# Compact servo motor for small automation machines

## Who needs it
- Builders of assembly, dispensing and labelling machines buy three-phase AC servo motors with a square flange and built-in position feedback.
- Their technicians swap a failed motor on site, so plugs and mounting must match the machines in the field.

## Performance
- 0.54 N m at stall, 2.1 N m peak and 12,000 rpm.
- 0.4 N m continuous at full speed, bolted to a 150 x 150 x 10 mm steel plate.
- Cogging below 0.02 N m peak to peak, for slow dispensing moves.
- Shaft load: 100 N radial at the middle of the shaft end, 30 N axial either way.
- Axes are horizontal; no holding brake.

## Must fit
- Four M5 cap screws with small 9 mm washers (ISO 7092) on a 47.14 mm square, put in from the motor's side; flange about 57 mm square.
- A 40 mm centring bore, 2 mm deep.
- Clamping hubs for a plain 9 mm k6 shaft that projects 20.5 mm.
- Existing cables with straight M23 plugs, one power and one 12-contact signal, both plugged in from above.
- Amplifier: 230 V mains, 325 V link, 2 A continuous and 8 A peak. It reads sine/cosine signals, 1,024 periods a turn, absolute within one turn, and a PTC temperature sensor in the winding.

## Limits
- 160 mm behind the flange face, 65 mm wide, 105 mm high over the sockets.
- 1.6 kg.

## Environment and safety
- IP41 at the shaft, IP54 for the body.
- Insulation distances to IEC 60664-1 for 230 V, at least 3 mm; all touchable metal earthed.

## Business
- 6,000 a year.
- Works cost of 170 euros or less, feedback and sockets included.

---

# From brief to motor

## What the numbers ask for

The amplifier gives 2 A at stall and 8 A at peak, so the winding needs about 0.27 N m/A. At 12,000 rpm it must also stay below the 325 / √2 = 230 V that the link can supply between phases. These two limits fix the turns.

The side load acts 10.25 mm ahead of the flange. There is no fan, so heat has to leave through the stator and the flange.

## No casing round the iron

| Choice | Taken | Alternative, and why it loses |
|---|---|---|
| Stator wall | Laminations are the outer wall, 57 mm square | A 4 mm tube round the same stack just fits in 65 mm. It adds a piece, about 110 g and a joint in the heat path, and needs the same screw reliefs |
| Winding | One coil per tooth, nine slots, six poles | Coils that span several teeth cross at the ends and need taller heads |
| Poles | Six: 600 Hz at full speed | Eight: 800 Hz, with more iron loss |
| End shields | Die-cast, fits machined | Milling from solid cuts every hub and pocket afresh, 6,000 times a year |
| Encoder enclosure | Extruded sleeve with a cover | A closed cup hides the lead connections during assembly |

The mounting screws sit in the stack's relieved corners. Each relief has a 5 mm radius round the screw at the stack and, with the casting's draft, 4.7 mm at the flange, against 4.5 mm for the washer. Flange and rear shield stand 54 mm apart, which leaves room for the short arm of a hexagon key. A straight driver can't pass the rear shield.

The length adds up as 17.5 front shield + 41.5 stack + 17.2 rear shield + 64 housing + 3.2 cover + two gasket gaps of 0.8 = 145 mm.

## Torque from 2 amperes

Each tooth carries an estimated 0.28 mWb. With 152 turns a coil and three coils in parallel, the phase linkage is 152 x 0.28 = 42.6 mWb.

- Torque constant: 1.5 x 3 x 0.0426 x √2 = 0.27 N m/A, so 0.54 N m at 2 A and about 2.2 N m at 8 A, against the 2.1 asked for.
- Induced voltage at 12,000 rpm: 0.0426 x 3,770 x √(3/2) = 197 V between phases.
- Copper loss at stall: 3 x 2² x 1.5 ohm = 18 W cold, about 26 W hot.

The teeth are 5.4 mm wide over 33.95 mm of iron and 3.3 mm wide in the 3.5 mm of end sheets, which gives 0.28 mWb / 195 mm² = 1.4 T. At 600 Hz I take 0.35 mm sheet.

Nine slots and six poles cog 18 times a turn, once every 20 degrees. Two rows of magnets set 10 degrees apart cancel the main ripple. The slots stay straight for liners and winding needle.

## Holding a 0.5 mm gap at 12,000 rpm

The stator bore is 29 mm and the rotor 28 mm over its band. Sheet thickness varies, so the bonded stack gets a steel ring at each end. Both rings are faced and bored true to the stator bore, and the shields centre in them by 52.4 mm spigots with 0.03 mm of play.

Each magnet pulls outward with about 0.0038 kg x 0.012 m x 1,257² = 72 N. An aramid band holds the magnets as well as the bond: the six of a row pull it with 6 x 72 / (2π) = 69 N, or 13 MPa of about 1,000.

The bearings are two 6000-2Z/C3, 79.5 mm apart. The front one carries 100 x (1 + 16.75 / 79.5) = 121 N against a dynamic rating of about 4.6 kN. It is clamped and locates the rotor. The rear one slides under a 40 N wave washer, so 30 N of inward thrust leaves 10 N of preload.

The shaft's highest bending stress is in the 9.6 mm groove at the rear end of the front bearing's seat: 21.1 N x 76.6 mm / 87 mm³ = 19 MPa. Peak torque gives 2,100 / 125 mm³ = 17 MPa at the 8.6 mm relief. Its reaction on the tie screws' 29 mm radius is 72 N, which friction in the clamped joints takes.

## Keeping 325 V off the frame

Moulded insulators cover the teeth at both ends, with skirts that reach 1.7 mm into the slots. The end sheets have wider slots for these skirts. The slot liners run 1.25 mm past the iron, inside the insulators. The path round a liner's end is 0.35 + 1.25 + 1.7 = 3.3 mm.

A six-layer ring board joins the nine coils. Its phase bars are buried, so only solder pads lie on the faces. Three thermistors in series, one per phase, trip at 130 °C.

Earth runs from the power socket to a lug on the rear shield. From there tie screws, bare joint faces and spring pins reach the front shield and every sheet; bare pads reach housing and cover. The signal socket has only its four screws, set in sealant, for earth; their resistance must be measured.

## Pieces, materials, processes

| Pieces | Material | Process and what it asks |
|---|---|---|
| Front and rear shield | Aluminium A380 | Die-cast with draft; fits turned, holes drilled |
| Retainer, cover | Aluminium A380 | Die-cast, no machining |
| Laminations | M270-35A | Progressive die |
| Stack rings | Steel DC01 | Stamped, turned on the stack |
| End insulators | PPS-GF40 | Moulded, one tool for both ends |
| Slot wedges | PPS-GF40 | Constant section, cut to length |
| Slot liners | PET | Folded channel, cut to length |
| Connection board | FR4 | Etched, six layers |
| Shaft | Steel C45 | Turned, ground between centres |
| Rotor cores | Sintered steel | Pressed and sintered, one tool for both |
| Balance rings | Brass C260 | Stamped, drilled in balancing |
| Housing | Aluminium 6063-T6 | Extruded, sawn, milled |
| Riser | PA6-GF30 | Moulded |
| Connector plates | Stainless steel 304 | Stamped |
| Gaskets, grommet | NBR, silicone | Die-cut; compression-moulded |

Bought: bearings, magnets, band, wire, pins, thermistors, sockets, plugs, screws and a 44 mm optical encoder. An encoder of our own would have to recover its development from 6,000 motors a year within the 170 euros, so I buy it complete. It leaves 3.8 mm to the housing's flat inner walls.

## Sockets and leads

Both M23 sockets stand upright on the housing, one behind the other. The power socket tops out at 93.3 mm. A 7 mm riser gives the signal leads room to fan out, and still leaves that socket lower, at 89.6 mm.

The phase leads pass a quarter turn round the rear bearing hub. A collar on that hub encloses the turning shaft up to 0.8 mm from the encoder. The thermistor leads pass the shield through a grommet and run between the encoder and the housing's lower wall.

## Building and opening it

1. Bond, pin, face and bore the stack, then drive in the second pin, which stands proud; insulate, wind, solder and varnish it.
2. Build and balance the rotor, press on the rear bearing, then add the front shield with its bearing, the circlip and the retainer.
3. Fit dowels, grommet, shim, wave washer and O-ring in the rear shield, seat the stator on it and guide the rotor in. The 26 mm rear bearing passes the 29 mm bore and the board's 28 mm hole. Tighten four M3 x 65 tie screws.
4. Add the housing and power socket; connect phases and earth through the open rear.
5. Fit the encoder, align it to the winding, fit the signal socket and close the cover.

For service the cover comes off first. Two dowels then carry the housing, so the leads don't.

## Check against the brief

| Target | Verdict |
|---|---|
| 0.54 N m stall, 2.1 N m peak | Calculated with only 0.3% to spare at stall and 3% at peak; warm magnets and saturation must be worked in, and turns added if short; to be tested |
| 12,000 rpm | 197 V of 230 V calculated, the winding's drop not yet added; to be tested |
| 0.4 N m at full speed on the plate | About 31 W of loss estimated; winding temperature to be worked out from it; to be tested |
| Cogging below 0.02 N m | Under 0.01 estimated; scatter of magnets and teeth has to be reckoned in; to be tested |
| 100 N radial, 30 N axial | Met: 121 N on a 4.6 kN bearing; 19 MPa x 4 for notches = 76 MPa in the shaft, against about 250 in fatigue; 10 N of preload kept |
| No brake | Met; four power contacts stay spare |
| Flange, shaft, centring bore | Met: 57.2 mm flange, 9 k6 x 20.5, pilot 40 x 1.6; hub length open |
| M5 screws from the motor's side | Met as drawn, with an angled key; only 0.2 mm is left beside a centred washer, so the casting's relief needs a tight tolerance |
| M23 plugs, amplifier signals | Met in type: M23 sockets 32.5 mm apart, 12 signal contacts, 1,024 periods, PTC. Contact order and the encoder's 7 to 12 V supply are to be checked with the buyer |
| 160 x 65 x 105 mm | Met: 145 x 58 x 93.3 |
| 1.6 kg | Met: about 1.4 kg |
| IP41 shaft, IP54 body | A 1 mm probe stops at the retainer: its 11.4 mm hole leaves 0.7 mm round the 10 mm shaft, and 0.8 mm on one side with the retainer's 0.1 mm of play. A 1.4 mm gap would let the probe in as far as the bearing's shield. The rest is to be tested |
| 3 mm insulation distance, earthing | 3.3 mm at the slot ends; the whole motor to be tested |
| 170 euros | Not costed, so quotes must be summed before release; served by the caseless stack, die castings, shared tools and bought encoder |

Weak spots, the last two still open:

- Continuous torque depends on the plate behind the flange.
- Behind the retainer's gap, only the bearing's own shield guards the shaft opening, so the motor isn't for oil or spray at that end.
- The stack relies on varnish and paint against rust and water. Its joints with the shields have no seal; if IP54 fails there, they need sealant round the outside, since their bare faces carry earth.
- The collar that stops a hub leaves 18.3 mm of shaft for it, of which 16.6 mm has the full diameter. The buyer has to say whether the hubs fit that; if not, the collar must be shortened and, beyond 0.6 mm, the retainer set back too.

design.py (build123d, millimetres) builds the pieces and their assembly, and ends with product, the parts list, where each made piece names the folder of its shop programs. Its other words: bodies: what moves as one, the first standing still; joins: how the copies of a body hold; joints: a tree, each at 0 in the pose drawn; flexible: thin and springy; cables: drawn only; order: each copy with the way it comes from, and how far; show: about six seconds of the product at work; stands: false if it is held, hung or bolted down; mounted: what a wall, door or bench holds; in_place: wound, tied or threaded where it sits; yearly: how many are made in a year; spec: the ratings, loads, sizes and flows of such a product; drives: what moves each axis; tools: tool points with their payload. Part 1 of 2:

FILE: design.py
"""AC servo motor with a 57 mm square flange: six poles, nine slots, sin/cos encoder, two M23 receptacles.

Pieces on the motor's axis are built with z along it, toward the rear, and y up.
A name that ends in _AT is a station: the distance behind the flange face.
"""
import math

from build123d import *


# Flange and front shield
FLANGE_W, FLANGE_T, FLANGE_R = 57.2, 5, 4.5
MOUNT_PITCH, MOUNT_D, MOUNT_CSK = 47.14, 5.2, 6.2  # NEMA 23 hole square
PILOT_D, PILOT_H = 40, 1.6
LAND_D, LAND_DEEP = 51.5, 0.2  # machined relief round the pilot
FRONT_L = 17.5
FRONT_WALL, FRONT_HUB_D = 4, 36.5
RIB_T, FRONT_RIB_TOP = 2.5, 8.5
TIE_CIRCLE, TIE_ANGLE, TIE_CBORE_D, TIE_CBORE_DEEP = 58, 32, 6, 2.6
TIE_L, LONG_THREAD = 65, 18
M3_CLEAR, M25_CLEAR = 3.4, 2.7
SPIGOT_D, SPIGOT_H, ROOM_D = 52.4, 1.6, 50  # centres each shield in the stack; room for the winding heads
CORE_PIN_D, CORE_PIN_DEEP = 3.4, 9  # cored holes that thin the lobes
STOCK = 0.5  # machining stock on the castings
DRAFT_OUT, DRAFT_IN = 1.5, 3
LEAD_IN = 0.3

# Bearings: 6000-2Z/C3, the front one located, the rear one sprung
BEARING_BORE, BEARING_D, BEARING_W = 10, 26, 8
BALL_D, BALL_CIRCLE = 4.76, 18
JOURNAL_D, BEARING_SEAT_D = BEARING_BORE + 0.005, BEARING_D + 0.01  # k5 and H6
FRONT_BEARING_AT, REAR_BEARING_AT = 2.5, 82
FRONT_SHOULDER_AT = FRONT_BEARING_AT + BEARING_W
SHOULDER_BORE, SHOULDER_OUT, SHOULDER_T, HUB_FALL = 22, 28.6, 1.5, 1.8  # the hub falls away from the winding heads
SHIM_D, SHIM_BORE, SHIM_T = 25.8, 21.4, 0.3  # picked from 0.1 to 0.5: sets the wave washer's height
WAVE_D, WAVE_BORE, WAVE_T, WAVE_H = 25.6, 21.4, 0.3, 1.4  # 3.2 high when free
CREEP_RING_BORE, CREEP_RING_CORD, CREEP_GROOVE_D, CREEP_GROOVE_W = 25.5, 1.5, 28.4, 2  # an O-ring keeps the sliding outer ring from turning
CLIP_T, CLIP_GROOVE_D, GROOVE_W = 1, 9.6, 1.1  # DIN 471 10 x 1

# Bearing retainer
RETAINER_D, RETAINER_HOLE, RECESS_D = 35.4, 11.4, 35.6  # the hole keeps a 1 mm probe out
RETAINER_CIRCLE, RETAINER_ANGLE, NOTCH_W, NOTCH_DEEP = 30.4, 90, 5.8, 2.2
RETAINER_T, RETAINER_WEB, RETAINER_POCKET = PILOT_H + FRONT_BEARING_AT, 1.8, 21.4
PINCH = 0.2  # the outer ring stands proud of the recess, so that the screws clamp it
RECESS_AT = FRONT_BEARING_AT + PINCH
RETAINER_TAP_DEEP, RETAINER_DRILL_DEEP = 6.7, 7.5

# Stator stack: bonded sheets between two end rings, which are faced and bored true to the stator bore afterwards
STACK_W, STACK_L, LOBE_R, RELIEF_R = 57, 41.5, 4, 5  # the reliefs pass ISO 4762 M5 mounting screws with ISO 7092 washers
SHEET_T, SHEETS, END_SHEETS = 0.35, 97, 5  # the end sheets have wider slots, for the insulators' skirts
IRON_L = (SHEETS + 2 * END_SHEETS) * SHEET_T
END_RING_T, END_RING_BORE = (STACK_L - IRON_L) / 2, SPIGOT_D + 0.03
IRON_AT, IRON_MIDDLE, REAR_AT = FRONT_L + END_RING_T, FRONT_L + STACK_L / 2, FRONT_L + STACK_L
STACK_PIN_D, STACK_PIN_L, STACK_PIN_SUNK, STACK_PIN_OUT = 3.5, 40, 0.3, 3  # two spring pins earth every sheet; one also clocks the rear shield
SLOTS, STATOR_BORE, TOOTH_W = 9, 29, 5.4
SLOT_MOUTH, SLOT_NECK, TIP_ANGLE, SLOT_FLOOR, SLOT_R = 2.4, 15.6, 70, 23, 1.2
SLOT_ANGLE, HALF_PITCH = 90, 180 / SLOTS  # a slot lies at the top
TOOTH_ANGLES = [SLOT_ANGLE + HALF_PITCH * (2 * k + 1) for k in range(SLOTS)]

# Winding: 3 mm or more of air and of creepage from the copper to all earthed metal (IEC 60664-1, 230 V)
LINER_T, LINER_MOUTH, LINER_R, SLOT_PLAY = 0.35, 1.4, 0.3, 0.05  # the liner's lips pass the winding needle
LINED = SLOT_PLAY + LINER_T
INSULATOR_D, INSULATOR_BORE, INSULATOR_T, INSULATOR_WALL = 48.4, 29.2, 1.8, 1
SKIRT_T, SKIRT_H, LEDGE_T = 1, END_SHEETS * SHEET_T - SLOT_PLAY, 0.5  # the liner ends inside the skirt, under a ledge
KEY_W, KEY_OUT = 2, 24.7  # clocks an insulator in the top slot
RIM_H, FENCE_H, FENCE_D, PEG_W, PEG_ANGLES = 6.5, 4, 33.7, 3, (30, 130, 250)
WOUND_L = IRON_L + 2 * INSULATOR_T
LINER_L = WOUND_L - 2 * (LEDGE_T + SLOT_PLAY)
TURNS, WIRE_D = 152, 0.28
COIL_IN, COIL_KNEE, COIL_OUT, COIL_HEAD, COIL_GAP = 17, 21.4, 22, 3.5, 1  # along the tooth; the gap passes the winding needle
TERMINAL_D, TERMINAL_L, TERMINAL_DEEP, TERMINAL_GRIP = 0.8, 8, 3, 0.04  # wrap pins, pressed into the fences
TERMINAL_ALONG, TERMINAL_SIDE, WRAP_H = 15.6, 2.1, 1.5
COIL_FOOT_AT = IRON_AT + IRON_L + INSULATOR_T
BOARD_D, BOARD_BORE, BOARD_T, BOARD_HOLE = 48, 28, 1.6, 1.1
BOARD_AT = COIL_FOOT_AT + RIM_H
SENSOR_ANGLES, SENSOR_R = TOOTH_ANGLES[3:6], 19.8  # a thermistor on one coil of each phase
BEAD_W, BEAD_T, BEAD_L, SENSOR_SLEEVE_T, SENSOR_SLEEVE_L = 2.2, 1.4, 3, 0.4, 7
SENSOR_AT = COIL_FOOT_AT + COIL_HEAD + SENSOR_SLEEVE_T + BEAD_T / 2
WAY_ANGLE, WAY_R, WAY_W = 289, 22, 3.6  # the thermistor leads pass the board where it has no copper

# Phase connector on the connection board
HEADER_X, HEADER_PITCH, HEADER_PIN_D = -19.9, 5, 0.8
HEADER_T, HEADER_W, HEADER_H, HEADER_R, HEADER_WALL, HEADER_FLOOR = 5, 14, 11.5, 1.7, 0.7, 4
PHASE_PLUG_L, PHASE_PLUG_PLAY, LATCH_W, LATCH_H, LATCH_Z = 12, 0.05, 3, 0.35, 9.5
HEADER_AT = BOARD_AT + BOARD_T

# Rotor
SHAFT_D, SHAFT_OUT, COLLAR_AT = 9, 20.5, -2.2  # the collar stands proud of the retainer and stops a hub
CENTRE_D, SHAFT_TAP_DEEP, SHAFT_DRILL_DEEP = 5.3, 9, 12  # DIN 332 D M3
SHOULDER_D, SEAT_D, STOP_D, STOP_L, NECK_D = 12.5, 13, 15, 3, 9.5
CORE_PRESS, PRESS_L, GUIDE_PLAY, UNDERCUT = 0.025, 37, 0.02, 0.2  # the cores start on a short guide
TAPER_AT, TAPER_D, TAPER_L, TAPER = 99, 8.6, 10, 1 / 10  # encoder seat
POLES, MAGNET_L, MAGNET_W, MAGNET_D, ROTOR_D = 6, 18.5, 10, 27.4, 28
SKEW = 180 / math.lcm(SLOTS, POLES)  # between the two rows of magnets: half a period of the cogging
CORE_D, RING_SEAT_D, RING_T, BOND = 22, 18, 2, 0.03
CORE_RIB_W, CORE_RIB_H = 1.1, 0.7  # space the magnets
DOG_W, DOG_H, DOG_PLAY, DOG_DRAFT = 3, 1, 0.05, 10  # set the skew between the two cores
MAGNET_PLAY = 0.2  # along the axis, for each row: the magnets go in between the balance rings
ROW_L = MAGNET_L + MAGNET_PLAY
CORE_L = ROW_L + RING_T
ROTOR_L = 2 * CORE_L
CORE_AT = IRON_MIDDLE - CORE_L

# Rear shield
BODY_W, BODY_CHAMFER = 58, 3
REAR_L, REAR_PARTING, CONE_D, CONE_ANGLE = 17.2, 16.4, 66.6, 40
REAR_FLOOR, REAR_HUB_D, REAR_HUB_HOLE, REAR_HUB_WALL = 14.2, 32, 17, 2.6
SPRING_SEAT = REAR_BEARING_AT + BEARING_W + WAVE_H + SHIM_T - REAR_AT
CREEP_RING_AT = REAR_BEARING_AT + BEARING_W / 2
GUARD_D, GUARD_GAP = 22, 0.8  # a collar shuts the turning shaft in up to the encoder; no lead passes its gap
PIN_HOLE_D, PIN_HOLE_DEEP = STACK_PIN_D + 0.1, STACK_PIN_OUT + 1
TIE_TAP_DEEP, TIE_DRILL_DEEP, CASE_TAP_DEEP, CASE_DRILL_DEEP = 10, 12, 8, 10
TAP_LEAD_D, TAP_LEAD_DEEP = 2.5, 7.5  # cored leads of the tapped holes
LIP_L, LIP_T, LIP_H, LIP_PLAY = 16, 1.6, 3, 0.25  # centre the housing
CORNER_PIN_R, CORNER_PIN_D, CORNER_PIN_DEEP = 27.4, 3.8, 11
POST_R, POST_ANGLE, POST_D, POST_TAP_DEEP, POST_DRILL_DEEP = 25.2, 148, 5.6, 7, 8.5  # carry the encoder's spring
POST_RIB_TOP = 26  # the phase leads pass over it, between hub and post
DOWEL_R, DOWEL_D, DOWEL_L, DOWEL_IN, DOWEL_PRESS, DOWEL_DRILL, DOWEL_CORE = 27, 3, 30, 8, 0.02, 2.8, 2.8  # carry the housing while the cover is off
EARTH_R, EARTH_D, EARTH_TOP = 21, 6.5, 22
LUG_T, LUG_BARREL, LUG_NECK, LUG_END, LOCK_T = 0.75, 3.3, 4.2, 9, 0.8  # crimp ring terminal and spring washer M3
WINDOW_R, WINDOW_W, WINDOW_ARC = 20.7, 4.4, 16  # way of the thermistor leads and their plug
HEADER_PLAY = 0.3  # in the phase connector's window
GROMMET_LIP, GROMMET_T, GROMMET_L, GROMMET_BARB = 0.8, 1.2, 4.5, 0.4

# Housing, gaskets and cover
HOUSING_AT, HOUSING_L, BODY_L = 77, 64, 145
GROOVES, GROOVE_FIRST, GROOVE_PITCH, FLUTE_W, FLUTE_DEEP = 3, 15.3, 4.1, 2.9, 1
INSIDE_W, INSIDE_DIAGONAL = 51.6, 57.6
CASE_PITCH, PORT_D, PORT_BORE, CASE_SCREW_L = 48, 10, 4, 75  # closed ports keep the screws outside the sealed room
DOWEL_RIB_W, DOWEL_HOLE, DOWEL_HOLE_DEEP = 6.4, DOWEL_D + 0.1, DOWEL_L - DOWEL_IN + 1
GASKET_T, GASKET_GAP, GASKET_W, GASKET_HOLE = 1, 0.8, 57.8, 6.5  # squeezed by a fifth
PAD_D = 6  # bare pads round the screws stop the squeeze and earth housing and cover
COVER_AT = HOUSING_AT + HOUSING_L + GASKET_GAP
COVER_T, COVER_EDGE = BODY_L - COVER_AT, 0.6
COVER_WALL, COVER_CSK = 2, 6.8  # ISO 10642 M3
AXIS_Z = BODY_W / 2

# Receptacles: M23 x 1, square flange with four holes
POWER_AT, SIGNAL_AT, SOCKET_PITCH, SOCKET_W, M23 = 90.5, 123, 20, 25, 23
POWER_FLANGE_T, POWER_H, SIGNAL_FLANGE_T, SIGNAL_H = 2.8, 34.5, 2.4, 23.8
POWER_CORNER_R, SIGNAL_CORNER = 2, 1.2
POWER_PLATE_W, POWER_PLATE_R, RISER_W, RISER_H, RISER_R, PLATE_T = 27, 0.5, 26, 7, 1.5, 0.8
SOCKET_HOLE, SOCKET_SPIGOT, INSERT_D, TAIL_L, RISER_COLLAR = 18.5, 18.2, 16, 2, 3.8
ORING_BORE, ORING_CORD, GLAND_D = 20, 1, 22.6  # a plate's hole is the O-ring's gland
POWER_PIN_R, POWER_PIN_ANGLES, SIGNAL_PIN_R = 5.8, (-62, 0, 62), 6.2
BARREL_D, BARREL_TOP, POWER_MOUTH_D, THREAD_DEEP = 25.8, 18.5, 21.6, 0.25
SCALLOP_R, GRIP_R, GRIP_DEEP, GRIP_ANGLES = 6, 2, 0.35, (-22, -7, 7, 22)
SLEEVE_D, SLEEVE_BORE, SIGNAL_BORE, SIGNAL_NECK_D = 20.4, 18.4, 19.2, 20.8
SLEEVE_FOOT, POWER_WELL, SIGNAL_WELL, INSERT_FOOT = 16.5, 20, 13, 2  # heights inside the receptacles
SHROUD = 5  # the power insert runs on under the flange, and each crimp lies in a chamber of its own
POWER_Z = BODY_W + PLATE_T
SIGNAL_Z = POWER_Z + RISER_H

# Encoder
ENCODER_AT, ENCODER_D, ENCODER_L, ENCODER_HUB_D = 100, 44, 15, 12
ENCODER_SPRING_T, ENCODER_FLOOR, DISC_Z = 0.3, 12, 11
PLUG_X, PLUG_W, PLUG_T = 13, 11, 4.4
SENSOR_PLUG_X, SENSOR_PLUG_Y, SENSOR_PLUG_W, SENSOR_PLUG_T, SENSOR_PLUG_L = 13.5, -11, 4, 2, 6
SOCKETS_AT = ENCODER_AT + ENCODER_L + BOARD_T + 0.8

UP = (Align.CENTER, Align.CENTER, Align.MIN)
DOWN = (Align.CENTER, Align.CENTER, Align.MAX)


def tan(degrees):
    return math.tan(math.radians(degrees))


def polar(radius, degrees):
    return radius * math.cos(math.radians(degrees)), radius * math.sin(math.radians(degrees))


def square(pitch):
    return [(x * pitch / 2, y * pitch / 2) for x, y in ((1, 1), (-1, 1), (-1, -1), (1, -1))]


TIE_HOLES = [polar(TIE_CIRCLE / 2, TIE_ANGLE + 90 * k) for k in range(4)]
SPARE_LOBES = [(y, x) for x, y in TIE_HOLES]
RETAINER_HOLES = [polar(RETAINER_CIRCLE / 2, RETAINER_ANGLE + 120 * k) for k in range(3)]
PIN_HOLES = [SPARE_LOBES[3], SPARE_LOBES[0]]  # in two neighbouring lobes, so that a sheet fits one way only
DOWELS = [polar(DOWEL_R, 45 + 180 * k) for k in range(2)]
POSTS = [polar(POST_R, POST_ANGLE + 180 * k) for k in range(2)]
POWER_PINS = [(0, 0), *[polar(POWER_PIN_R, a) for a in POWER_PIN_ANGLES]]  # earth, U, V, W
SPARE_PINS = [polar(POWER_PIN_R, 120 + 40 * k) for k in range(4)]
SIGNAL_PINS = [*[polar(SIGNAL_PIN_R, 10 + 40 * k) for k in range(9)], *[polar(SIGNAL_PIN_R / 3, 30 + 120 * k) for k in range(3)]]
TERMINALS = [polar(math.hypot(TERMINAL_ALONG, TERMINAL_SIDE), a + side * math.degrees(math.atan2(TERMINAL_SIDE, TERMINAL_ALONG))) for a in TOOTH_ANGLES for side in (-1, 1)]
HEADER_PINS = [(HEADER_X, k * HEADER_PITCH) for k in (1, 0, -1)]  # U, V, W


def half_section(points, rounds=(), radius=1):
    """A half section through the axis from (radius, z) points; rounds lists the corners that are filleted."""
    with BuildSketch(Plane.XZ) as section:
        with BuildLine():
            Polyline(*points, close=True)
        make_face()
        if rounds:
            fillet([section.vertices().sort_by_distance((*points[k], 0))[0] for k in rounds], radius)
    return section.sketch


def drilled(d, deep, z, way=1):
    """Half section of a blind hole with its drill point, from the face at z."""
    return half_section([(0, z), (d / 2, z), (d / 2, z + way * deep), (0, z + way * (deep + d / 2 * tan(20)))])


def tapped(d, pitch, deep, drill_deep, z, way=1):
    """A blind tapped hole as a solid: thread, core hole and drill point."""
    with BuildPart(mode=Mode.PRIVATE) as hole:
        revolve(drilled(d - pitch, drill_deep, z, way), Axis.Z)
        with Locations((0, 0, z)):
            Cylinder(d / 2, deep, align=UP if way > 0 else DOWN)
    return hole.part


def stack_outline(grow=0):
    """The square of the stack, its corners relieved for the mounting screws."""
    half, notch = STACK_W / 2 + grow, MOUNT_PITCH / 2 - RELIEF_R + grow
    with BuildSketch() as outline:
        Rectangle(2 * half, 2 * notch)
        Rectangle(2 * notch, 2 * half)
        fillet(outline.vertices().filter_by(lambda v: max(abs(v.X), abs(v.Y)) > half - 0.01), LOBE_R + grow)
        fillet(outline.vertices().filter_by(lambda v: abs(abs(v.X) - abs(v.Y)) < 0.01), RELIEF_R - grow)
    return outline.sketch


def octagon(width, diagonal, radius=0):
    with BuildSketch() as outline:
        Rectangle(width, width)
        Rectangle(diagonal, diagonal, rotation=45, mode=Mode.INTERSECT)
        if radius:
            fillet(outline.vertices(), radius)
    return outline.sketch


def body_outline(width=BODY_W, radius=1):
    """The chamfered square of rear shield, housing and cover."""
    return octagon(width, (BODY_W - BODY_CHAMFER) * math.sqrt(2) - (BODY_W - width), radius)


def slot_side(along, inset=0):
    """Half the width of a stator slot at this distance from the axis."""
    return along * tan(HALF_PITCH) - (TOOTH_W / 2 + inset) / math.cos(math.radians(HALF_PITCH))


def mirrored(half):
    """An outline that is symmetric about x, from its upper half."""
    return [*[(u, -v) for u, v in half], *half[::-1]]


def slot_half(inset=0, mouth=SLOT_MOUTH):
    """Mouth, back of the tooth's tip, flank and floor of a slot along x, drawn in by inset."""
    back = lambda v: SLOT_NECK + inset / math.sin(math.radians(TIP_ANGLE)) + (v - SLOT_MOUTH / 2) / tan(TIP_ANGLE)
    root, floor = back(slot_side(0, inset)) / (1 - tan(HALF_PITCH) / tan(TIP_ANGLE)), SLOT_FLOOR - inset
    return [(STATOR_BORE / 2 - 1, mouth / 2), (back(mouth / 2), mouth / 2), (root, slot_side(root, inset)), (floor, slot_side(floor, inset))]


def wide_slot_half(grow):
    """The slot of an end sheet, whose teeth have no tips."""
    return [(along, slot_side(along, -grow)) for along in (STATOR_BORE / 2 - 1.5, SLOT_FLOOR + grow)]


def slot_outline(half, z=0):
    with BuildSketch(Plane.XY.offset(z)) as slot:
        Polygon(*mirrored(half), align=None)
        fillet(slot.vertices().group_by(Axis.X)[-1], SLOT_R + half[-1][0] - SLOT_FLOOR)
    return slot.sketch


def slot_solid(low, low_z, high, high_z):
    """A slot that tapers from one half outline to another."""
    ends = [slot_outline(low, low_z), slot_outline(high, high_z)]
    with BuildPart(mode=Mode.PRIVATE) as solid:
        loft(ends, ruled=True)
    return solid.part


def window_outline(width, z):
    with BuildSketch(Plane.XY.offset(z)) as outline:
        with BuildLine(mode=Mode.PRIVATE) as middle:
            CenterArc((0, 0), WINDOW_R, WAY_ANGLE - WINDOW_ARC / 2, WINDOW_ARC)
        SlotArc(middle.wire(), width)
    return outline.sketch


def header_outline(grow=0, z=0):
    with BuildSketch(Plane.XY.offset(z)) as outline:
        with Locations((HEADER_X, 0)):
            RectangleRounded(HEADER_T + 2 * grow, HEADER_W + 2 * grow, HEADER_R + grow)
    return outline.sketch


def front_shield_casting():
    """The front shield as it leaves the die, which parts at the back of the flange."""
    top, hub_top, room = FRONT_L + SPIGOT_H + STOCK, FRONT_SHOULDER_AT + SHOULDER_T, ROOM_D / 2
    recess_floor, shoulder, hub_edge = RECESS_AT - STOCK, FRONT_SHOULDER_AT - STOCK, hub_top - HUB_FALL
    with BuildPart() as casting:
        with BuildSketch(Plane.XY.offset(FLANGE_T)):
            RectangleRounded(FLANGE_W, FLANGE_W, FLANGE_R)
        extrude(amount=-FLANGE_T - STOCK, taper=2)
        loft([Plane.XY.offset(z) * stack_outline((FRONT_L - z) * tan(DRAFT_OUT)) for z in (FLANGE_T, FRONT_L + STOCK)], ruled=True)
        with Locations((0, 0, -STOCK)):
            Cone(PILOT_D / 2 + STOCK - 0.1, PILOT_D / 2 + STOCK, PILOT_H, align=DOWN)
        with Locations((0, 0, FRONT_L + STOCK)):
            Cone(SPIGOT_D / 2 + STOCK, SPIGOT_D / 2 + STOCK - 0.1, SPIGOT_H, align=UP)
        # room for the winding head, round the bearing hub
        revolve(half_section([(0, hub_top), (SHOULDER_OUT / 2, hub_top), (FRONT_HUB_D / 2, hub_edge), (FRONT_HUB_D / 2 + (hub_edge - FRONT_WALL) * tan(DRAFT_IN), FRONT_WALL),
                              (room - (top - FRONT_WALL) * tan(DRAFT_IN), FRONT_WALL), (room, top), (0, top)], (3, 4)), Axis.Z, mode=Mode.SUBTRACT)
        with BuildSketch(Plane.XY.offset(FRONT_WALL - 1)):
            with PolarLocations((FRONT_HUB_D + ROOM_D) / 4, 4, 45):
                Rectangle(9, RIB_T + 0.6)
        extrude(amount=FRONT_RIB_TOP - FRONT_WALL + 1, taper=DRAFT_IN)
        # cored recess, bearing seat and shoulder
        seat = BEARING_D / 2 - STOCK + 0.2
        revolve(half_section([(0, -PILOT_H - STOCK), (RECESS_D / 2 - STOCK + 0.1, -PILOT_H - STOCK), (RECESS_D / 2 - STOCK - 0.2, recess_floor),
                              (seat, recess_floor), (seat - (shoulder - recess_floor) * tan(DRAFT_IN), shoulder), (SHOULDER_BORE / 2, shoulder),
                              (SHOULDER_BORE / 2 + 0.2, hub_top), (0, hub_top)], (2, 4), 0.6), Axis.Z, mode=Mode.SUBTRACT)
        with Locations(*[(x, y, FRONT_L + STOCK) for x, y in SPARE_LOBES]):
            Cone(CORE_PIN_D / 2 - CORE_PIN_DEEP * tan(DRAFT_IN), CORE_PIN_D / 2, CORE_PIN_DEEP, align=DOWN, mode=Mode.SUBTRACT)
    return casting.part


def spigot_cut(face, way):
    """What the lathe takes off a shield toward the stack: joint face, spigot and its lead-in."""
    r, end = SPIGOT_D / 2, face + way * SPIGOT_H
    return half_section([(BODY_W, face), (r, face), (r, end - way * LEAD_IN), (r - LEAD_IN, end), (ROOM_D / 2 - 1, end), (ROOM_D / 2 - 1, end + way), (BODY_W, end + way)])


def make_front_shield():
    pilot, recess, seat, floor = PILOT_D / 2, RECESS_D / 2, BEARING_SEAT_D / 2, RECESS_AT
    casting, screw_hole = front_shield_casting(), tapped(2.5, 0.45, RETAINER_TAP_DEEP, RETAINER_DRILL_DEEP, RECESS_AT)
    with BuildPart() as shield:
        add(casting)
        # flange face, land, pilot, recess, bearing seat and its shoulder
        revolve(half_section([(0, -PILOT_H - 1), (BODY_W, -PILOT_H - 1), (BODY_W, 0), (LAND_D / 2, 0), (LAND_D / 2, LAND_DEEP), (pilot, LAND_DEEP),
                              (pilot, LEAD_IN - PILOT_H), (pilot - LEAD_IN, -PILOT_H), (recess, -PILOT_H), (recess, floor), (seat + LEAD_IN, floor),
                              (seat, floor + LEAD_IN), (seat, FRONT_SHOULDER_AT), (0, FRONT_SHOULDER_AT)]), Axis.Z, mode=Mode.SUBTRACT)
        revolve(spigot_cut(FRONT_L, 1), Axis.Z, mode=Mode.SUBTRACT)
        with Locations(Plane.XY.reverse()):
            with GridLocations(MOUNT_PITCH, MOUNT_PITCH, 2, 2):
                CounterSinkHole(MOUNT_D / 2, MOUNT_CSK / 2, FLANGE_T + 1, 90)
        with Locations(*TIE_HOLES):
            Cylinder(TIE_CBORE_D / 2, TIE_CBORE_DEEP, align=UP, mode=Mode.SUBTRACT)
            Cylinder(M3_CLEAR / 2, FRONT_L, align=UP, mode=Mode.SUBTRACT)
        with Locations(*RETAINER_HOLES):
            add(screw_hole, mode=Mode.SUBTRACT)
    return shield.part


def make_bearing_retainer():
    """A cup ring: its back clamps the front bearing's outer ring against the shield's shoulder."""
    r, pocket, hole = RETAINER_D / 2, RETAINER_POCKET / 2, RETAINER_HOLE / 2
    with BuildPart() as retainer:
        revolve(half_section([(hole + 0.15, 0), (r - 0.15, 0), (r, RETAINER_T), (pocket, RETAINER_T), (pocket - 0.2, RETAINER_WEB), (hole, RETAINER_WEB)], (4,), 0.8), Axis.Z)
        with BuildSketch():
            with PolarLocations(RETAINER_CIRCLE / 2, 3, RETAINER_ANGLE):
                with Locations((NOTCH_W / 2, 0)):
                    SlotCenterToCenter(NOTCH_W, NOTCH_W)
        extrude(amount=NOTCH_DEEP, taper=DRAFT_IN, mode=Mode.SUBTRACT)
        with Locations(*[(x, y, NOTCH_DEEP) for x, y in RETAINER_HOLES]):
            Cone(M25_CLEAR / 2, M25_CLEAR / 2 + 0.15, RETAINER_T - NOTCH_DEEP, align=UP, mode=Mode.SUBTRACT)
    return retainer.part


def lamination(slot, keyed=False):
    outline = stack_outline()
    with BuildPart() as sheet:
        with BuildSketch():
            add(outline)
            Circle(STATOR_BORE / 2, mode=Mode.SUBTRACT)
            with PolarLocations(0, SLOTS, SLOT_ANGLE):
                add(slot, mode=Mode.SUBTRACT)
            if keyed:
                with PolarLocations(KEY_OUT - 1, 1, SLOT_ANGLE):
                    RectangleRounded(2.2, KEY_W + 0.2, 0.2, mode=Mode.SUBTRACT)
            with Locations(*TIE_HOLES):
                Circle(M3_CLEAR / 2, mode=Mode.SUBTRACT)
            with Locations(*PIN_HOLES):
                Circle(STACK_PIN_D / 2, mode=Mode.SUBTRACT)
        extrude(amount=SHEET_T)
    return sheet.part


def make_stator_lamination():
    return lamination(slot_outline(slot_half()))


def make_end_lamination():
    return lamination(slot_outline(wide_slot_half(SKIRT_T + SLOT_PLAY)), keyed=True)


def make_stack_ring():
    """Takes a shield's spigot. With a hole in every lobe it fits either end of the stack."""
    outline, bore = stack_outline(), END_RING_BORE / 2
    with BuildPart() as plate:
        with BuildSketch():
            add(outline)
            with Locations(*TIE_HOLES, *SPARE_LOBES):
                Circle(STACK_PIN_D / 2, mode=Mode.SUBTRACT)
        extrude(amount=END_RING_T)
        revolve(half_section([(0, 0), (bore, 0), (bore, END_RING_T - LEAD_IN), (bore + LEAD_IN, END_RING_T), (0, END_RING_T)]), Axis.Z, mode=Mode.SUBTRACT)
    return plate.part


def make_stack_pin():
    """ISO 8752, as fitted."""
    wall, slit = 0.75, 0.4
    with BuildPart() as pin:
        Cylinder(STACK_PIN_D / 2, STACK_PIN_L, align=UP)
        chamfer(pin.edges().filter_by(GeomType.CIRCLE), wall / 2)
        Cylinder(STACK_PIN_D / 2 - wall, STACK_PIN_L, align=UP, mode=Mode.SUBTRACT)
        with Locations((0, -STACK_PIN_D / 2)):
            Box(slit, STACK_PIN_D, STACK_PIN_L, align=UP, mode=Mode.SUBTRACT)
    return pin.part


def make_end_insulator():
    """Covers the teeth's ends. Its skirts sit in the end sheets' slots and overlap the liners; fences and rim keep the coils in, and three pegs clock the board."""
    outer, inner, fence, t = INSULATOR_D / 2, INSULATOR_BORE / 2, FENCE_D / 2, INSULATOR_T
    rim, ledge, wall, lean = t + RIM_H, t - LEDGE_T, INSULATOR_WALL, 0.06
    skirt = slot_solid(wide_slot_half(SKIRT_T - lean), -SKIRT_H, wide_slot_half(SKIRT_T), 0)
    liner_way = slot_solid(slot_half(-lean, SLOT_MOUTH + 2 * lean), -SKIRT_H, slot_half(), ledge)
    wire_way = slot_solid(slot_half(LINED), ledge, slot_half(LINED - lean, SLOT_MOUTH + 2 * lean), t + FENCE_H)
    with BuildPart() as pegs:
        revolve(half_section([(outer - wall + lean, rim), (outer - lean, rim), (outer - lean - 0.02, rim + BOARD_T), (outer - wall + lean + 0.02, rim + BOARD_T)]), Axis.Z)
        with BuildSketch(Plane.XY.offset(rim)):
            for angle in PEG_ANGLES:
                with PolarLocations(outer, 1, angle):
                    Rectangle(2 * PEG_W, PEG_W)
        extrude(amount=BOARD_T, taper=DRAFT_IN, mode=Mode.INTERSECT)
    with BuildPart() as insulator:
        revolve(half_section([(inner, 0), (outer + lean, 0), (outer, t), (outer - lean, rim), (outer - wall + lean, rim), (outer - wall, t), (fence, t),
                              (fence - lean, t + FENCE_H), (inner, t + FENCE_H)]), Axis.Z)
        with PolarLocations(0, SLOTS, SLOT_ANGLE):
            add(skirt)
        with PolarLocations(KEY_OUT - 0.5, 1, SLOT_ANGLE):
            Box(1, KEY_W, SKIRT_H, align=DOWN)
        revolve(half_section([(0, -SKIRT_H), (inner + 2 * lean, -SKIRT_H), (inner + 0.01, ledge), (inner + lean, t + FENCE_H), (0, t + FENCE_H)]), Axis.Z, mode=Mode.SUBTRACT)
        with PolarLocations(0, SLOTS, SLOT_ANGLE):
            add([liner_way, wire_way], mode=Mode.SUBTRACT)
        with Locations(*[(x, y, t + FENCE_H) for x, y in TERMINALS]):
            CounterSinkHole((TERMINAL_D - TERMINAL_GRIP) / 2, TERMINAL_D / 2 + 0.1, TERMINAL_DEEP, 60)
        add(pegs.part)
    return insulator.part


def make_terminal_pin():
    with BuildPart() as pin:
        Cylinder(TERMINAL_D / 2, TERMINAL_L, align=UP)
        chamfer(pin.edges().filter_by(GeomType.CIRCLE), 0.2)
    return pin.part


def make_slot_liner():
    """A folded channel on the floor, flanks and tooth tips of a slot; built about the motor's axis."""
    with BuildPart() as liner:
        with BuildSketch():
            for inset, mode in ((SLOT_PLAY, Mode.ADD), (LINED, Mode.SUBTRACT)):
                with BuildSketch(mode=mode) as side:
                    Polygon(*mirrored(slot_half(inset, LINER_MOUTH / 2)[1:]), align=None)
                    fillet(side.vertices().group_by(Axis.X)[1], LINER_R + LINED - inset)
                    fillet(side.vertices().group_by(Axis.X)[-1], SLOT_R - inset)
            Rectangle(2 * COIL_IN, LINER_MOUTH, mode=Mode.SUBTRACT)
        extrude(amount=LINER_L)
    return liner.part


def wedge_section():
    """A T: the head shuts the slot behind the liner's lips, the web parts the two phases in it."""
    inset, web, face = LINED + SLOT_PLAY, COIL_GAP / 2 - 1.5 * SLOT_PLAY, COIL_IN - SLOT_PLAY
    cos = math.cos(math.radians(HALF_PITCH))
    edge = face * cos + (TOOTH_W / 2 + inset) * cos * tan(HALF_PITCH)
    return mirrored([*slot_half(inset, LINER_MOUTH)[1:3], (edge, slot_side(edge, inset)), (face / cos - web * tan(HALF_PITCH), web), (SLOT_FLOOR - inset, web)])


def make_slot_wedge():
    with BuildPart() as wedge:
        with BuildSketch():
            Polygon(*wedge_section(), align=None)
        extrude(amount=WOUND_L / 2 + COIL_HEAD, both=True)
    return wedge.part


def make_coil():
    """Wound round one tooth, which lies along x; start and end are wrapped round their pins and dip-soldered."""
    core, top, wrap = TOOTH_W / 2 + LINED, WOUND_L / 2 + COIL_HEAD, WOUND_L / 2 + FENCE_H + 0.2
    flank = lambda along: along * tan(HALF_PITCH) - COIL_GAP / 2
    half = [(COIL_IN, flank(COIL_IN)), (COIL_KNEE, flank(COIL_KNEE)), (COIL_OUT, core + 2.5)]
    with BuildPart() as coil:
        with BuildSketch(Plane.YZ.offset(COIL_IN)):
            RectangleRounded(2 * flank(COIL_KNEE) + 0.2, WOUND_L + 2 * COIL_HEAD, COIL_HEAD + 0.4)
            Rectangle(2 * core, WOUND_L, mode=Mode.SUBTRACT)
        extrude(amount=COIL_OUT - COIL_IN)
        with BuildSketch():
            Polygon(*mirrored(half), align=None)
        extrude(amount=WOUND_L, both=True, mode=Mode.INTERSECT)
        for y in (-TERMINAL_SIDE, TERMINAL_SIDE):
            start, end = Vector(TERMINAL_ALONG, y, wrap + WRAP_H - 0.3), Vector(COIL_IN + 0.9, y, top - 0.3)
            with Locations(Plane(start, z_dir=end - start)):
                Cylinder(WIRE_D / 2, (end - start).length, align=UP)
            with Locations((TERMINAL_ALONG, y, wrap)):
                Cylinder(TERMINAL_D / 2 + WIRE_D, WRAP_H, align=UP)
                Cylinder(TERMINAL_D / 2, WRAP_H, align=UP, mode=Mode.SUBTRACT)
    return coil.part


def make_connection_board():
    """Joins every third coil in parallel to a pin of the phase header, and all coils in the star point."""
    with BuildPart() as board:
        with BuildSketch():
            Circle(BOARD_D / 2)
            Circle(BOARD_BORE / 2, mode=Mode.SUBTRACT)
            for angle in PEG_ANGLES:
                with PolarLocations(INSULATOR_D / 2, 1, angle):
                    RectangleRounded(2 * INSULATOR_WALL + 0.4, PEG_W + 0.6, 0.5, mode=Mode.SUBTRACT)
            with PolarLocations(BOARD_D / 2, 1, WAY_ANGLE):
                RectangleRounded(BOARD_D - 2 * WAY_R + 2, WAY_W, 1, mode=Mode.SUBTRACT)
            with Locations(*TERMINALS, *HEADER_PINS):
                Circle(BOARD_HOLE / 2, mode=Mode.SUBTRACT)
        extrude(amount=BOARD_T)
    return board.part


def make_phase_header():
    """Stands on the board and reaches through the rear shield's floor; built about the motor's axis."""
    outside, inside = header_outline(), header_outline(-HEADER_WALL, HEADER_FLOOR)
    near, far = HEADER_X + (HEADER_T - HEADER_WALL) / 2, HEADER_X - (HEADER_T - HEADER_WALL) / 2
    with BuildPart() as header:
        extrude(outside, HEADER_H)
        extrude(inside, HEADER_H, mode=Mode.SUBTRACT)
        chamfer(header.faces().sort_by(Axis.Z)[-1].inner_wires()[0].edges(), LEAD_IN)
        with Locations(*HEADER_PINS):
            Cylinder(HEADER_PIN_D / 2, HEADER_FLOOR, align=UP, mode=Mode.SUBTRACT)
        with Locations((near, HEADER_PITCH / 2, HEADER_FLOOR)):
            Box(2 * HEADER_WALL, 1.6, HEADER_H, align=UP, mode=Mode.SUBTRACT)  # keyway
        with Locations(*[(far, side * (LATCH_W / 2 + 1.3), HEADER_FLOOR) for side in (-1, 1)]):
            Box(2 * HEADER_WALL, 0.5, HEADER_H, align=UP, mode=Mode.SUBTRACT)  # frees the latch's tongue
        with Locations((far, 0, LATCH_Z + PHASE_PLUG_PLAY)):
            Box(2 * HEADER_WALL, LATCH_W + 0.2, 1.8, align=DOWN, mode=Mode.SUBTRACT)
    return header.part


def make_header_pin():
    with BuildPart() as pin:
        with Locations((0, 0, -BOARD_T - 0.8)):
            Cylinder(HEADER_PIN_D / 2, BOARD_T + HEADER_H - 1.2, align=UP)
        chamfer(pin.edges().filter_by(GeomType.CIRCLE), 0.2)
    return pin.part


def make_phase_plug():
    """With its three crimp sockets, simplified; drawn where it sits in the header."""
    nose, grip = header_outline(-HEADER_WALL - PHASE_PLUG_PLAY, HEADER_FLOOR), header_outline(0, HEADER_H + 0.2)
    half = HEADER_T / 2 - HEADER_WALL - PHASE_PLUG_PLAY
    with BuildPart() as plug:
        extrude(nose, PHASE_PLUG_L)
        chamfer(plug.edges().group_by(Axis.Z)[0], LEAD_IN)
        extrude(grip, HEADER_FLOOR + PHASE_PLUG_L - HEADER_H - 0.2)
        with Locations((HEADER_X + half, HEADER_PITCH / 2, HEADER_FLOOR + 1)):
            Box(2 * HEADER_WALL, 1.4, HEADER_H - HEADER_FLOOR, align=UP)  # key
        with BuildSketch(Plane.XZ):
            with Locations((HEADER_X - half, LATCH_Z)):
                Polygon((0, 0), (-LATCH_H - PHASE_PLUG_PLAY, -0.2), (0, -1.6), align=None)  # barb
        extrude(amount=LATCH_W / 2, both=True)
        with Locations(*[(x, y, HEADER_FLOOR) for x, y in HEADER_PINS]):
            Cylinder(HEADER_PIN_D / 2, HEADER_H - HEADER_FLOOR - 1, align=UP, mode=Mode.SUBTRACT)
    return plug.part


def make_thermistor():
    """Lies along y, across a coil's head."""
    with BuildPart() as bead:
        with BuildSketch(Plane.XZ):
            RectangleRounded(BEAD_W, BEAD_T, 0.5)
        extrude(amount=BEAD_L / 2, both=True)
    return bead.part


def make_thermistor_sleeve():
    """Two layers of aramid paper on polyester film, shrunk over the bead and the ends of its double-insulated leads."""
    with BuildPart() as sleeve:
        with BuildSketch(Plane.XZ):
            RectangleRounded(BEAD_W + 2 * SENSOR_SLEEVE_T, BEAD_T + 2 * SENSOR_SLEEVE_T, 0.5 + SENSOR_SLEEVE_T)
            RectangleRounded(BEAD_W, BEAD_T, 0.5, mode=Mode.SUBTRACT)
        extrude(amount=SENSOR_SLEEVE_L / 2, both=True)
    return sleeve.part


def shaft_profile():
    """(radius, station) along the shaft, from the drive end to the end of the encoder taper."""
    end, journal, shoulder, seat = SHAFT_D / 2, JOURNAL_D / 2, SHOULDER_D / 2, (SEAT_D + CORE_PRESS) / 2
    guide = (SEAT_D - GUIDE_PLAY) / 2
    stop_at, journal_end = CORE_AT + ROTOR_L, REAR_BEARING_AT + BEARING_W + 1
    relief = lambda r, a: [(r, a), (r - UNDERCUT, a), (r - UNDERCUT, a + GROOVE_W)]
    return [(end - 0.6, -SHAFT_OUT), (end, 0.6 - SHAFT_OUT), *relief(end, COLLAR_AT - GROOVE_W), (journal - 0.2, COLLAR_AT), (journal, COLLAR_AT + 0.2),
            *relief(journal, FRONT_BEARING_AT - GROOVE_W), (journal, FRONT_BEARING_AT),
            *relief(journal, FRONT_SHOULDER_AT - GROOVE_W), (shoulder, FRONT_SHOULDER_AT), (shoulder, CORE_AT - 1), (guide, CORE_AT),
            (guide, stop_at - PRESS_L - 1), (seat, stop_at - PRESS_L), *relief(seat, stop_at - GROOVE_W), (STOP_D / 2, stop_at), (STOP_D / 2, stop_at + STOP_L), (shoulder, stop_at + STOP_L),
            (shoulder, REAR_BEARING_AT), *relief(journal, REAR_BEARING_AT)[1:], (journal, REAR_BEARING_AT + GROOVE_W),
            (journal, journal_end), (NECK_D / 2, journal_end + 1), (NECK_D / 2, TAPER_AT - 3), (TAPER_D / 2, TAPER_AT - 2.5), (TAPER_D / 2, TAPER_AT),
            ((TAPER_D - TAPER * TAPER_L) / 2, TAPER_AT + TAPER_L)]


def make_shaft():
    """Its origin lies in the plane of the flange face."""
    ends = ((-SHAFT_OUT, 1), (TAPER_AT + TAPER_L, -1))
    holes = [tapped(3, 0.5, SHAFT_TAP_DEEP, SHAFT_DRILL_DEEP, z, way) for z, way in ends]
    with BuildPart() as shaft:
        revolve(half_section([(0, ends[0][0]), *shaft_profile(), (0, ends[1][0])]), Axis.Z)
        add(holes, mode=Mode.SUBTRACT)
        for z, way in ends:  # 60 degree centres
            revolve(half_section([(0, z), (CENTRE_D / 2, z), (0, z + way * CENTRE_D / 2 / tan(30))]), Axis.Z, mode=Mode.SUBTRACT)
    return shaft.part


def core_outline():
    with BuildSketch() as outline:
        Circle(CORE_D / 2)
        with PolarLocations(CORE_D / 2, POLES, 180 / POLES):
            RectangleRounded(2 * CORE_RIB_H, CORE_RIB_W, 0.3)
    return outline.sketch


def rotor_core_compact(bore):
    """The rotor core as it is pressed and sintered."""
    outline, middle, wall = core_outline(), (CORE_D + SEAT_D) / 4, (CORE_D - SEAT_D) / 2
    with BuildPart() as core:
        extrude(outline, ROW_L)
        Cylinder(RING_SEAT_D / 2, CORE_L, align=UP)
        Cylinder(bore / 2, CORE_L, align=UP, mode=Mode.SUBTRACT)
        with BuildSketch():
            with PolarLocations(middle, 1, 360 / POLES - SKEW / 2):
                Rectangle(wall - 1.6, DOG_W)
        extrude(amount=-DOG_H, taper=DOG_DRAFT)
        with BuildSketch():
            with PolarLocations(middle, 1, -360 / POLES - SKEW / 2):
                Rectangle(wall + 2, DOG_W + 2 * DOG_PLAY)
        extrude(amount=DOG_H + 0.2, taper=DOG_DRAFT, mode=Mode.SUBTRACT)
    return core.part


def make_rotor_core():
    """Carries one row of magnets between its ribs. Two stand face to face, each with its dog in the other's notch."""
    compact, r = rotor_core_compact(SEAT_D), SEAT_D / 2
    with BuildPart() as core:
        add(compact)
        Cone(r + LEAD_IN, r - LEAD_IN, 2 * LEAD_IN, align=UP, mode=Mode.SUBTRACT)
        with Locations((0, 0, CORE_L)):
            Cone(r - LEAD_IN, r + LEAD_IN, 2 * LEAD_IN, align=DOWN, mode=Mode.SUBTRACT)
    return core.part


def ring(outer, bore, height):
    with BuildPart() as part:
        Cylinder(outer / 2, height, align=UP)
        Cylinder(bore / 2, height, align=UP, mode=Mode.SUBTRACT)
    return part.part


def make_balance_ring():
    return ring(MAGNET_D, RING_SEAT_D + 2 * BOND, RING_T)


def make_magnet():
    with BuildPart() as magnet:
        with BuildSketch():
            Circle(MAGNET_D / 2)
            Circle(CORE_D / 2 + BOND, mode=Mode.SUBTRACT)
            Rectangle(MAGNET_D, MAGNET_W, align=(Align.MIN, Align.CENTER), mode=Mode.INTERSECT)
        extrude(amount=MAGNET_L)
    return magnet.part


def make_rotor_band():
    return ring(ROTOR_D, MAGNET_D + BOND, ROTOR_L)


def housing_seat(z, way):
    """What the housing meets on a gasket face at z: four tongues that centre it by its inside, and four pads that it is screwed against."""
    with BuildPart(mode=Mode.PRIVATE) as seat:
        with BuildSketch(Plane.XY.offset(z)):
            with PolarLocations(INSIDE_W / 2 - LIP_PLAY - LIP_T, 4):
                RectangleRounded(LIP_T, LIP_L, 0.5, align=(Align.MIN, Align.CENTER))
        extrude(amount=way * LIP_H, taper=DRAFT_IN)
        with BuildSketch(Plane.XY.offset(z)):
            with Locations(*square(CASE_PITCH)):
                Circle(PAD_D / 2)
        extrude(amount=way * GASKET_GAP, taper=DRAFT_IN)
    return seat.part

def rear_shield_casting():
    """The rear shield as it leaves the die, which parts just ahead of the housing."""
    front, room, seat = -SPIGOT_H - STOCK, ROOM_D / 2, BEARING_D / 2 - STOCK + 0.2
    hub_top, post_top, shoulder = SPRING_SEAT + REAR_HUB_WALL, ENCODER_AT - REAR_AT + STOCK, SPRING_SEAT - STOCK
    guard_top = ENCODER_AT - GUARD_GAP - REAR_AT
    widest = Plane.XY.offset(REAR_PARTING) * body_outline()
    housing_side, hub_foot = housing_seat(REAR_L, 1), REAR_HUB_D / 2 + (hub_top - REAR_L) * tan(DRAFT_OUT)
    with BuildPart() as casting:
        extrude(widest, -REAR_PARTING - STOCK, taper=1.2)
        extrude(widest, REAR_L - REAR_PARTING, taper=DRAFT_IN)
        revolve(half_section([(CONE_D / 2 - STOCK * tan(CONE_ANGLE), -STOCK), (BODY_W, -STOCK), (BODY_W, (BODY_W - CONE_D / 2) / tan(CONE_ANGLE))]), Axis.Z, mode=Mode.SUBTRACT)
        with Locations((0, 0, -STOCK)):
            Cone(SPIGOT_D / 2 + STOCK - 0.1, SPIGOT_D / 2 + STOCK, SPIGOT_H, align=DOWN)
        # bearing hub with its guard, encoder posts with their ribs, earth boss, tongues and pads
        revolve(half_section([(0, REAR_FLOOR), (hub_foot + 1.5, REAR_FLOOR), (hub_foot + 1.5, REAR_L), (hub_foot, REAR_L), (REAR_HUB_D / 2, hub_top),
                              (GUARD_D / 2 + 0.2, hub_top), (GUARD_D / 2, guard_top), (0, guard_top)], (3, 4, 5)), Axis.Z)
        with Locations(*[(x, y, REAR_L) for x, y in POSTS]):
            Cone(POST_D / 2 + (post_top - REAR_L) * tan(DRAFT_OUT), POST_D / 2, post_top - REAR_L, align=UP)
        with BuildSketch(Plane.XY.offset(REAR_L)):
            Rectangle(2 * POST_R, RIB_T + 0.6, rotation=POST_ANGLE)
        extrude(amount=POST_RIB_TOP - REAR_L, taper=DRAFT_OUT + 0.5)
        with Locations((EARTH_R, 0, REAR_L)):
            Cone(EARTH_D / 2 + 0.2, EARTH_D / 2, EARTH_TOP + STOCK - REAR_L, align=UP)
        add(housing_side)
        # room for the winding head, cored bearing seat and shaft hole
        revolve(half_section([(0, front), (room, front), (room - (REAR_FLOOR - front) * tan(DRAFT_IN), REAR_FLOOR), (seat, REAR_FLOOR),
                              (seat - (shoulder - REAR_FLOOR) * tan(2), shoulder), (REAR_HUB_HOLE / 2, shoulder), (REAR_HUB_HOLE / 2 + 0.5, guard_top), (0, guard_top)], (2, 4), 0.8),
                Axis.Z, mode=Mode.SUBTRACT)
        loft([window_outline(WINDOW_W - 0.4, REAR_FLOOR), window_outline(WINDOW_W, REAR_L)], ruled=True, mode=Mode.SUBTRACT)
        loft([header_outline(HEADER_PLAY, REAR_FLOOR), header_outline(HEADER_PLAY + 0.3, REAR_L + 1)], ruled=True, mode=Mode.SUBTRACT)
        with Locations(*[(x, y, -STOCK) for x, y in SPARE_LOBES]):
            Cone(CORE_PIN_D / 2, CORE_PIN_D / 2 - CORE_PIN_DEEP * tan(DRAFT_IN), CORE_PIN_DEEP, align=UP, mode=Mode.SUBTRACT)
        with Locations(*[(x, y, -STOCK) for x, y in TIE_HOLES]):
            Cone(TAP_LEAD_D / 2, TAP_LEAD_D / 2 - TAP_LEAD_DEEP * tan(DRAFT_IN), TAP_LEAD_DEEP, align=UP, mode=Mode.SUBTRACT)
        with Locations(*[(x, y, REAR_L + GASKET_GAP) for x, y in square(CASE_PITCH)]):
            Cone(TAP_LEAD_D / 2 - TAP_LEAD_DEEP * tan(DRAFT_IN), TAP_LEAD_D / 2, TAP_LEAD_DEEP, align=DOWN, mode=Mode.SUBTRACT)
        with Locations((0, 0, REAR_L)):
            with PolarLocations(CORNER_PIN_R, 2, 135):
                Cone(CORNER_PIN_D / 2 - CORNER_PIN_DEEP * tan(DRAFT_IN), CORNER_PIN_D / 2, CORNER_PIN_DEEP, align=DOWN, mode=Mode.SUBTRACT)
            with Locations(*DOWELS):
                Cone(DOWEL_CORE / 2 - CORNER_PIN_DEEP * tan(DRAFT_IN), DOWEL_CORE / 2, CORNER_PIN_DEEP, align=DOWN, mode=Mode.SUBTRACT)
    return casting.part


def make_rear_shield():
    casting, seat, post_top = rear_shield_casting(), BEARING_SEAT_D / 2, ENCODER_AT - REAR_AT
    tie_hole = tapped(3, 0.5, TIE_TAP_DEEP, TIE_DRILL_DEEP, 0)
    case_hole = tapped(3, 0.5, CASE_TAP_DEEP, CASE_DRILL_DEEP, REAR_L + GASKET_GAP, -1)
    post_hole = tapped(2.5, 0.45, POST_TAP_DEEP, POST_DRILL_DEEP, post_top, -1)
    dowel_hole = tapped(DOWEL_D - DOWEL_PRESS, DOWEL_D - DOWEL_PRESS - DOWEL_DRILL, DOWEL_IN, DOWEL_IN + 1, REAR_L, -1)
    with BuildPart() as pin_hole:
        revolve(drilled(PIN_HOLE_D, PIN_HOLE_DEEP, 0), Axis.Z)
    with BuildPart() as shield:
        add(casting)
        revolve(spigot_cut(0, -1), Axis.Z, mode=Mode.SUBTRACT)
        with Locations((0, 0, CREEP_RING_AT - REAR_AT)):
            Cylinder(CREEP_GROOVE_D / 2, CREEP_GROOVE_W, mode=Mode.SUBTRACT)
        with Locations(PIN_HOLES[1]):
            add(pin_hole.part, mode=Mode.SUBTRACT)
        with Locations(*DOWELS):
            add(dowel_hole, mode=Mode.SUBTRACT)
        with Locations(*[(x, y, REAR_L) for x, y in DOWELS]):
            Cone(DOWEL_D / 2 - 0.1, DOWEL_D / 2 + LEAD_IN, LEAD_IN + 0.1, align=DOWN, mode=Mode.SUBTRACT)
        revolve(half_section([(0, REAR_FLOOR), (seat + 0.5, REAR_FLOOR), (seat, REAR_FLOOR + 0.5), (seat, SPRING_SEAT), (0, SPRING_SEAT)]), Axis.Z, mode=Mode.SUBTRACT)
        with Locations(*[(x, y, post_top) for x, y in POSTS], (EARTH_R, 0, EARTH_TOP)):  # spot faces
            Cylinder(8 / 2, 2 * STOCK, align=UP, mode=Mode.SUBTRACT)
        with Locations(*TIE_HOLES):
            add(tie_hole, mode=Mode.SUBTRACT)
        with Locations(*square(CASE_PITCH)):
            add(case_hole, mode=Mode.SUBTRACT)
        with Locations(*POSTS):
            add(post_hole, mode=Mode.SUBTRACT)
        with Locations((EARTH_R, 0, REAR_FLOOR)):
            Cylinder(3 / 2, EARTH_TOP - REAR_FLOOR, align=UP, mode=Mode.SUBTRACT)  # M3
    return shield.part


def make_dowel():
    with BuildPart() as dowel:
        Cylinder(DOWEL_D / 2, DOWEL_L, align=UP)
        chamfer(dowel.edges().filter_by(GeomType.CIRCLE), LEAD_IN)
    return dowel.part


def make_lead_grommet():
    """Lip and barb take the rear shield's floor between them."""
    wall = REAR_L - REAR_FLOOR
    with BuildPart() as grommet:
        extrude(window_outline(WINDOW_W + 2 * GROMMET_LIP, 0), GROMMET_T, dir=(0, 0, 1))
        extrude(window_outline(WINDOW_W, 0), wall, dir=(0, 0, -1))
        loft([window_outline(WINDOW_W + 2 * GROMMET_BARB, -wall), window_outline(WINDOW_W - 2 * GROMMET_BARB, -GROMMET_L)], ruled=True)
        extrude(window_outline(WINDOW_W - 2, 0), GROMMET_L, both=True, mode=Mode.SUBTRACT)
    return grommet.part


def housing_section():
    outline = body_outline()
    with BuildSketch() as section:
        add(outline)
        with PolarLocations(BODY_W / 2, 4):
            with Locations(*[(0, side * (GROOVE_FIRST + k * GROOVE_PITCH)) for side in (-1, 1) for k in range(GROOVES)]):
                RectangleRounded(2 * FLUTE_DEEP, FLUTE_W, 0.4, mode=Mode.SUBTRACT)
        with BuildSketch(mode=Mode.SUBTRACT) as room:
            Rectangle(INSIDE_W, INSIDE_W)
            with Locations(*square(CASE_PITCH)):
                Circle(PORT_D / 2, mode=Mode.SUBTRACT)
            with PolarLocations(DOWEL_R + DOWEL_RIB_W / 2, 2, 45):
                SlotCenterToCenter(DOWEL_RIB_W, DOWEL_RIB_W, mode=Mode.SUBTRACT)
            fillet([v for v in room.vertices() if math.hypot(v.X, v.Y) > DOWEL_R + 1.5], 1.5)
        with Locations(*square(CASE_PITCH)):
            Circle(PORT_BORE / 2, mode=Mode.SUBTRACT)
    return section.sketch


def make_housing():
    section = housing_section()
    with BuildPart() as dowel_hole:
        revolve(drilled(DOWEL_HOLE, DOWEL_HOLE_DEEP, 0), Axis.Z)
        Cone(DOWEL_HOLE / 2 + 0.5, DOWEL_HOLE / 2 - 0.1, 0.6, align=UP)
    with BuildPart() as housing:
        extrude(section, HOUSING_L)
        with Locations(*DOWELS):
            add(dowel_hole.part, mode=Mode.SUBTRACT)
        for station in (POWER_AT, SIGNAL_AT):
            with Locations(Plane((0, BODY_W / 2, station - HOUSING_AT), x_dir=(1, 0, 0), z_dir=(0, 1, 0))):
                CounterSinkHole(SOCKET_HOLE / 2, SOCKET_HOLE / 2 + LEAD_IN, BODY_W / 4, 90)
                with GridLocations(SOCKET_PITCH, SOCKET_PITCH, 2, 2):
                    Cylinder(2.5 / 2, BODY_W / 4, align=DOWN, mode=Mode.SUBTRACT)  # M2.5
    return housing.part


def make_gasket():
    outline, opening = body_outline(GASKET_W), octagon(INSIDE_W, INSIDE_DIAGONAL)
    with BuildPart() as gasket:
        with BuildSketch():
            add(outline)
            add(opening, mode=Mode.SUBTRACT)
            with Locations(*square(CASE_PITCH)):
                Circle(GASKET_HOLE / 2, mode=Mode.SUBTRACT)
        extrude(amount=GASKET_T)
    return gasket.part


def make_cover():
    outline, housing_side = body_outline(), housing_seat(0, -1)
    pocket = octagon(INSIDE_W - 2 * LIP_PLAY - 2 * LIP_T - 0.4, INSIDE_DIAGONAL - 2, 3)
    with BuildPart() as cover:
        extrude(outline, COVER_T, taper=2)
        chamfer(cover.edges().group_by(Axis.Z)[-1], COVER_EDGE)
        extrude(pocket, COVER_T - COVER_WALL, taper=20, mode=Mode.SUBTRACT)
        add(housing_side)
        throat = M3_CLEAR / 2 + 0.1
        sink = COVER_CSK / 2 - throat
        with Locations(*[(x, y, COVER_T - sink) for x, y in square(CASE_PITCH)]):
            Cone(M3_CLEAR / 2, throat, COVER_T - sink + GASKET_GAP, align=DOWN, mode=Mode.SUBTRACT)
            Cone(throat, COVER_CSK / 2, sink, align=UP, mode=Mode.SUBTRACT)
    return cover.part


def connector_plate(width, radius):
    with BuildPart() as plate:
        with BuildSketch():
            RectangleRounded(width, width, radius)
            Circle(GLAND_D / 2, mode=Mode.SUBTRACT)
            with Locations(*square(SOCKET_PITCH)):
                Circle(M25_CLEAR / 2, mode=Mode.SUBTRACT)
        extrude(amount=PLATE_T)
    return plate.part


def make_power_plate():
    return connector_plate(POWER_PLATE_W, POWER_PLATE_R)


def make_signal_plate():
    return connector_plate(RISER_W, RISER_R)


def make_riser():
    """Gives the signal leads room to fan out above the encoder. Its collar centres it and lines the housing's hole; an O-ring lies round the collar."""
    bore, collar = SOCKET_HOLE / 2, SOCKET_SPIGOT / 2
    with BuildPart() as riser:
        with BuildSketch():
            RectangleRounded(RISER_W + 0.2, RISER_W + 0.2, RISER_R + 0.1)
        extrude(amount=RISER_H, taper=1)
        revolve(half_section([(0, 0), (GLAND_D / 2, 0), (GLAND_D / 2 - 0.05, PLATE_T), (0, PLATE_T)]), Axis.Z, mode=Mode.SUBTRACT)
        revolve(half_section([(0, PLATE_T), (collar + 0.1, PLATE_T), (collar, LEAD_IN - RISER_COLLAR), (collar - LEAD_IN, -RISER_COLLAR), (0, -RISER_COLLAR)]), Axis.Z)
        revolve(half_section([(0, -RISER_COLLAR), (collar - 1.3, -RISER_COLLAR), (collar - 1.2, PLATE_T + 0.5), (bore - 0.1, PLATE_T + 1.5), (bore, RISER_H), (0, RISER_H)]), Axis.Z, mode=Mode.SUBTRACT)
        with Locations(*square(SOCKET_PITCH)):
            Cone(M25_CLEAR / 2, M25_CLEAR / 2 + 0.1, RISER_H, align=UP, mode=Mode.SUBTRACT)
    return riser.part


def socket_thread(start, turns):
    """The M23 x 1 thread that shows on a receptacle, as rounded rings."""
    root = M23 / 2 - THREAD_DEEP
    with BuildPart(mode=Mode.PRIVATE) as rings:
        with BuildSketch(Plane.XZ):
            with BuildLine():
                for k in range(turns):
                    ThreePointArc((root + THREAD_DEEP / 2, start + k), (M23 / 2, start + k + 0.25), (root + THREAD_DEEP / 2, start + k + 0.5))
                    ThreePointArc((root + THREAD_DEEP / 2, start + k + 0.5), (root, start + k + 0.75), (root + THREAD_DEEP / 2, start + k + 1))
                Polyline((root + THREAD_DEEP / 2, start + turns), (0, start + turns), (0, start), (root + THREAD_DEEP / 2, start))
            make_face()
        revolve(axis=Axis.Z)
    return rings.part
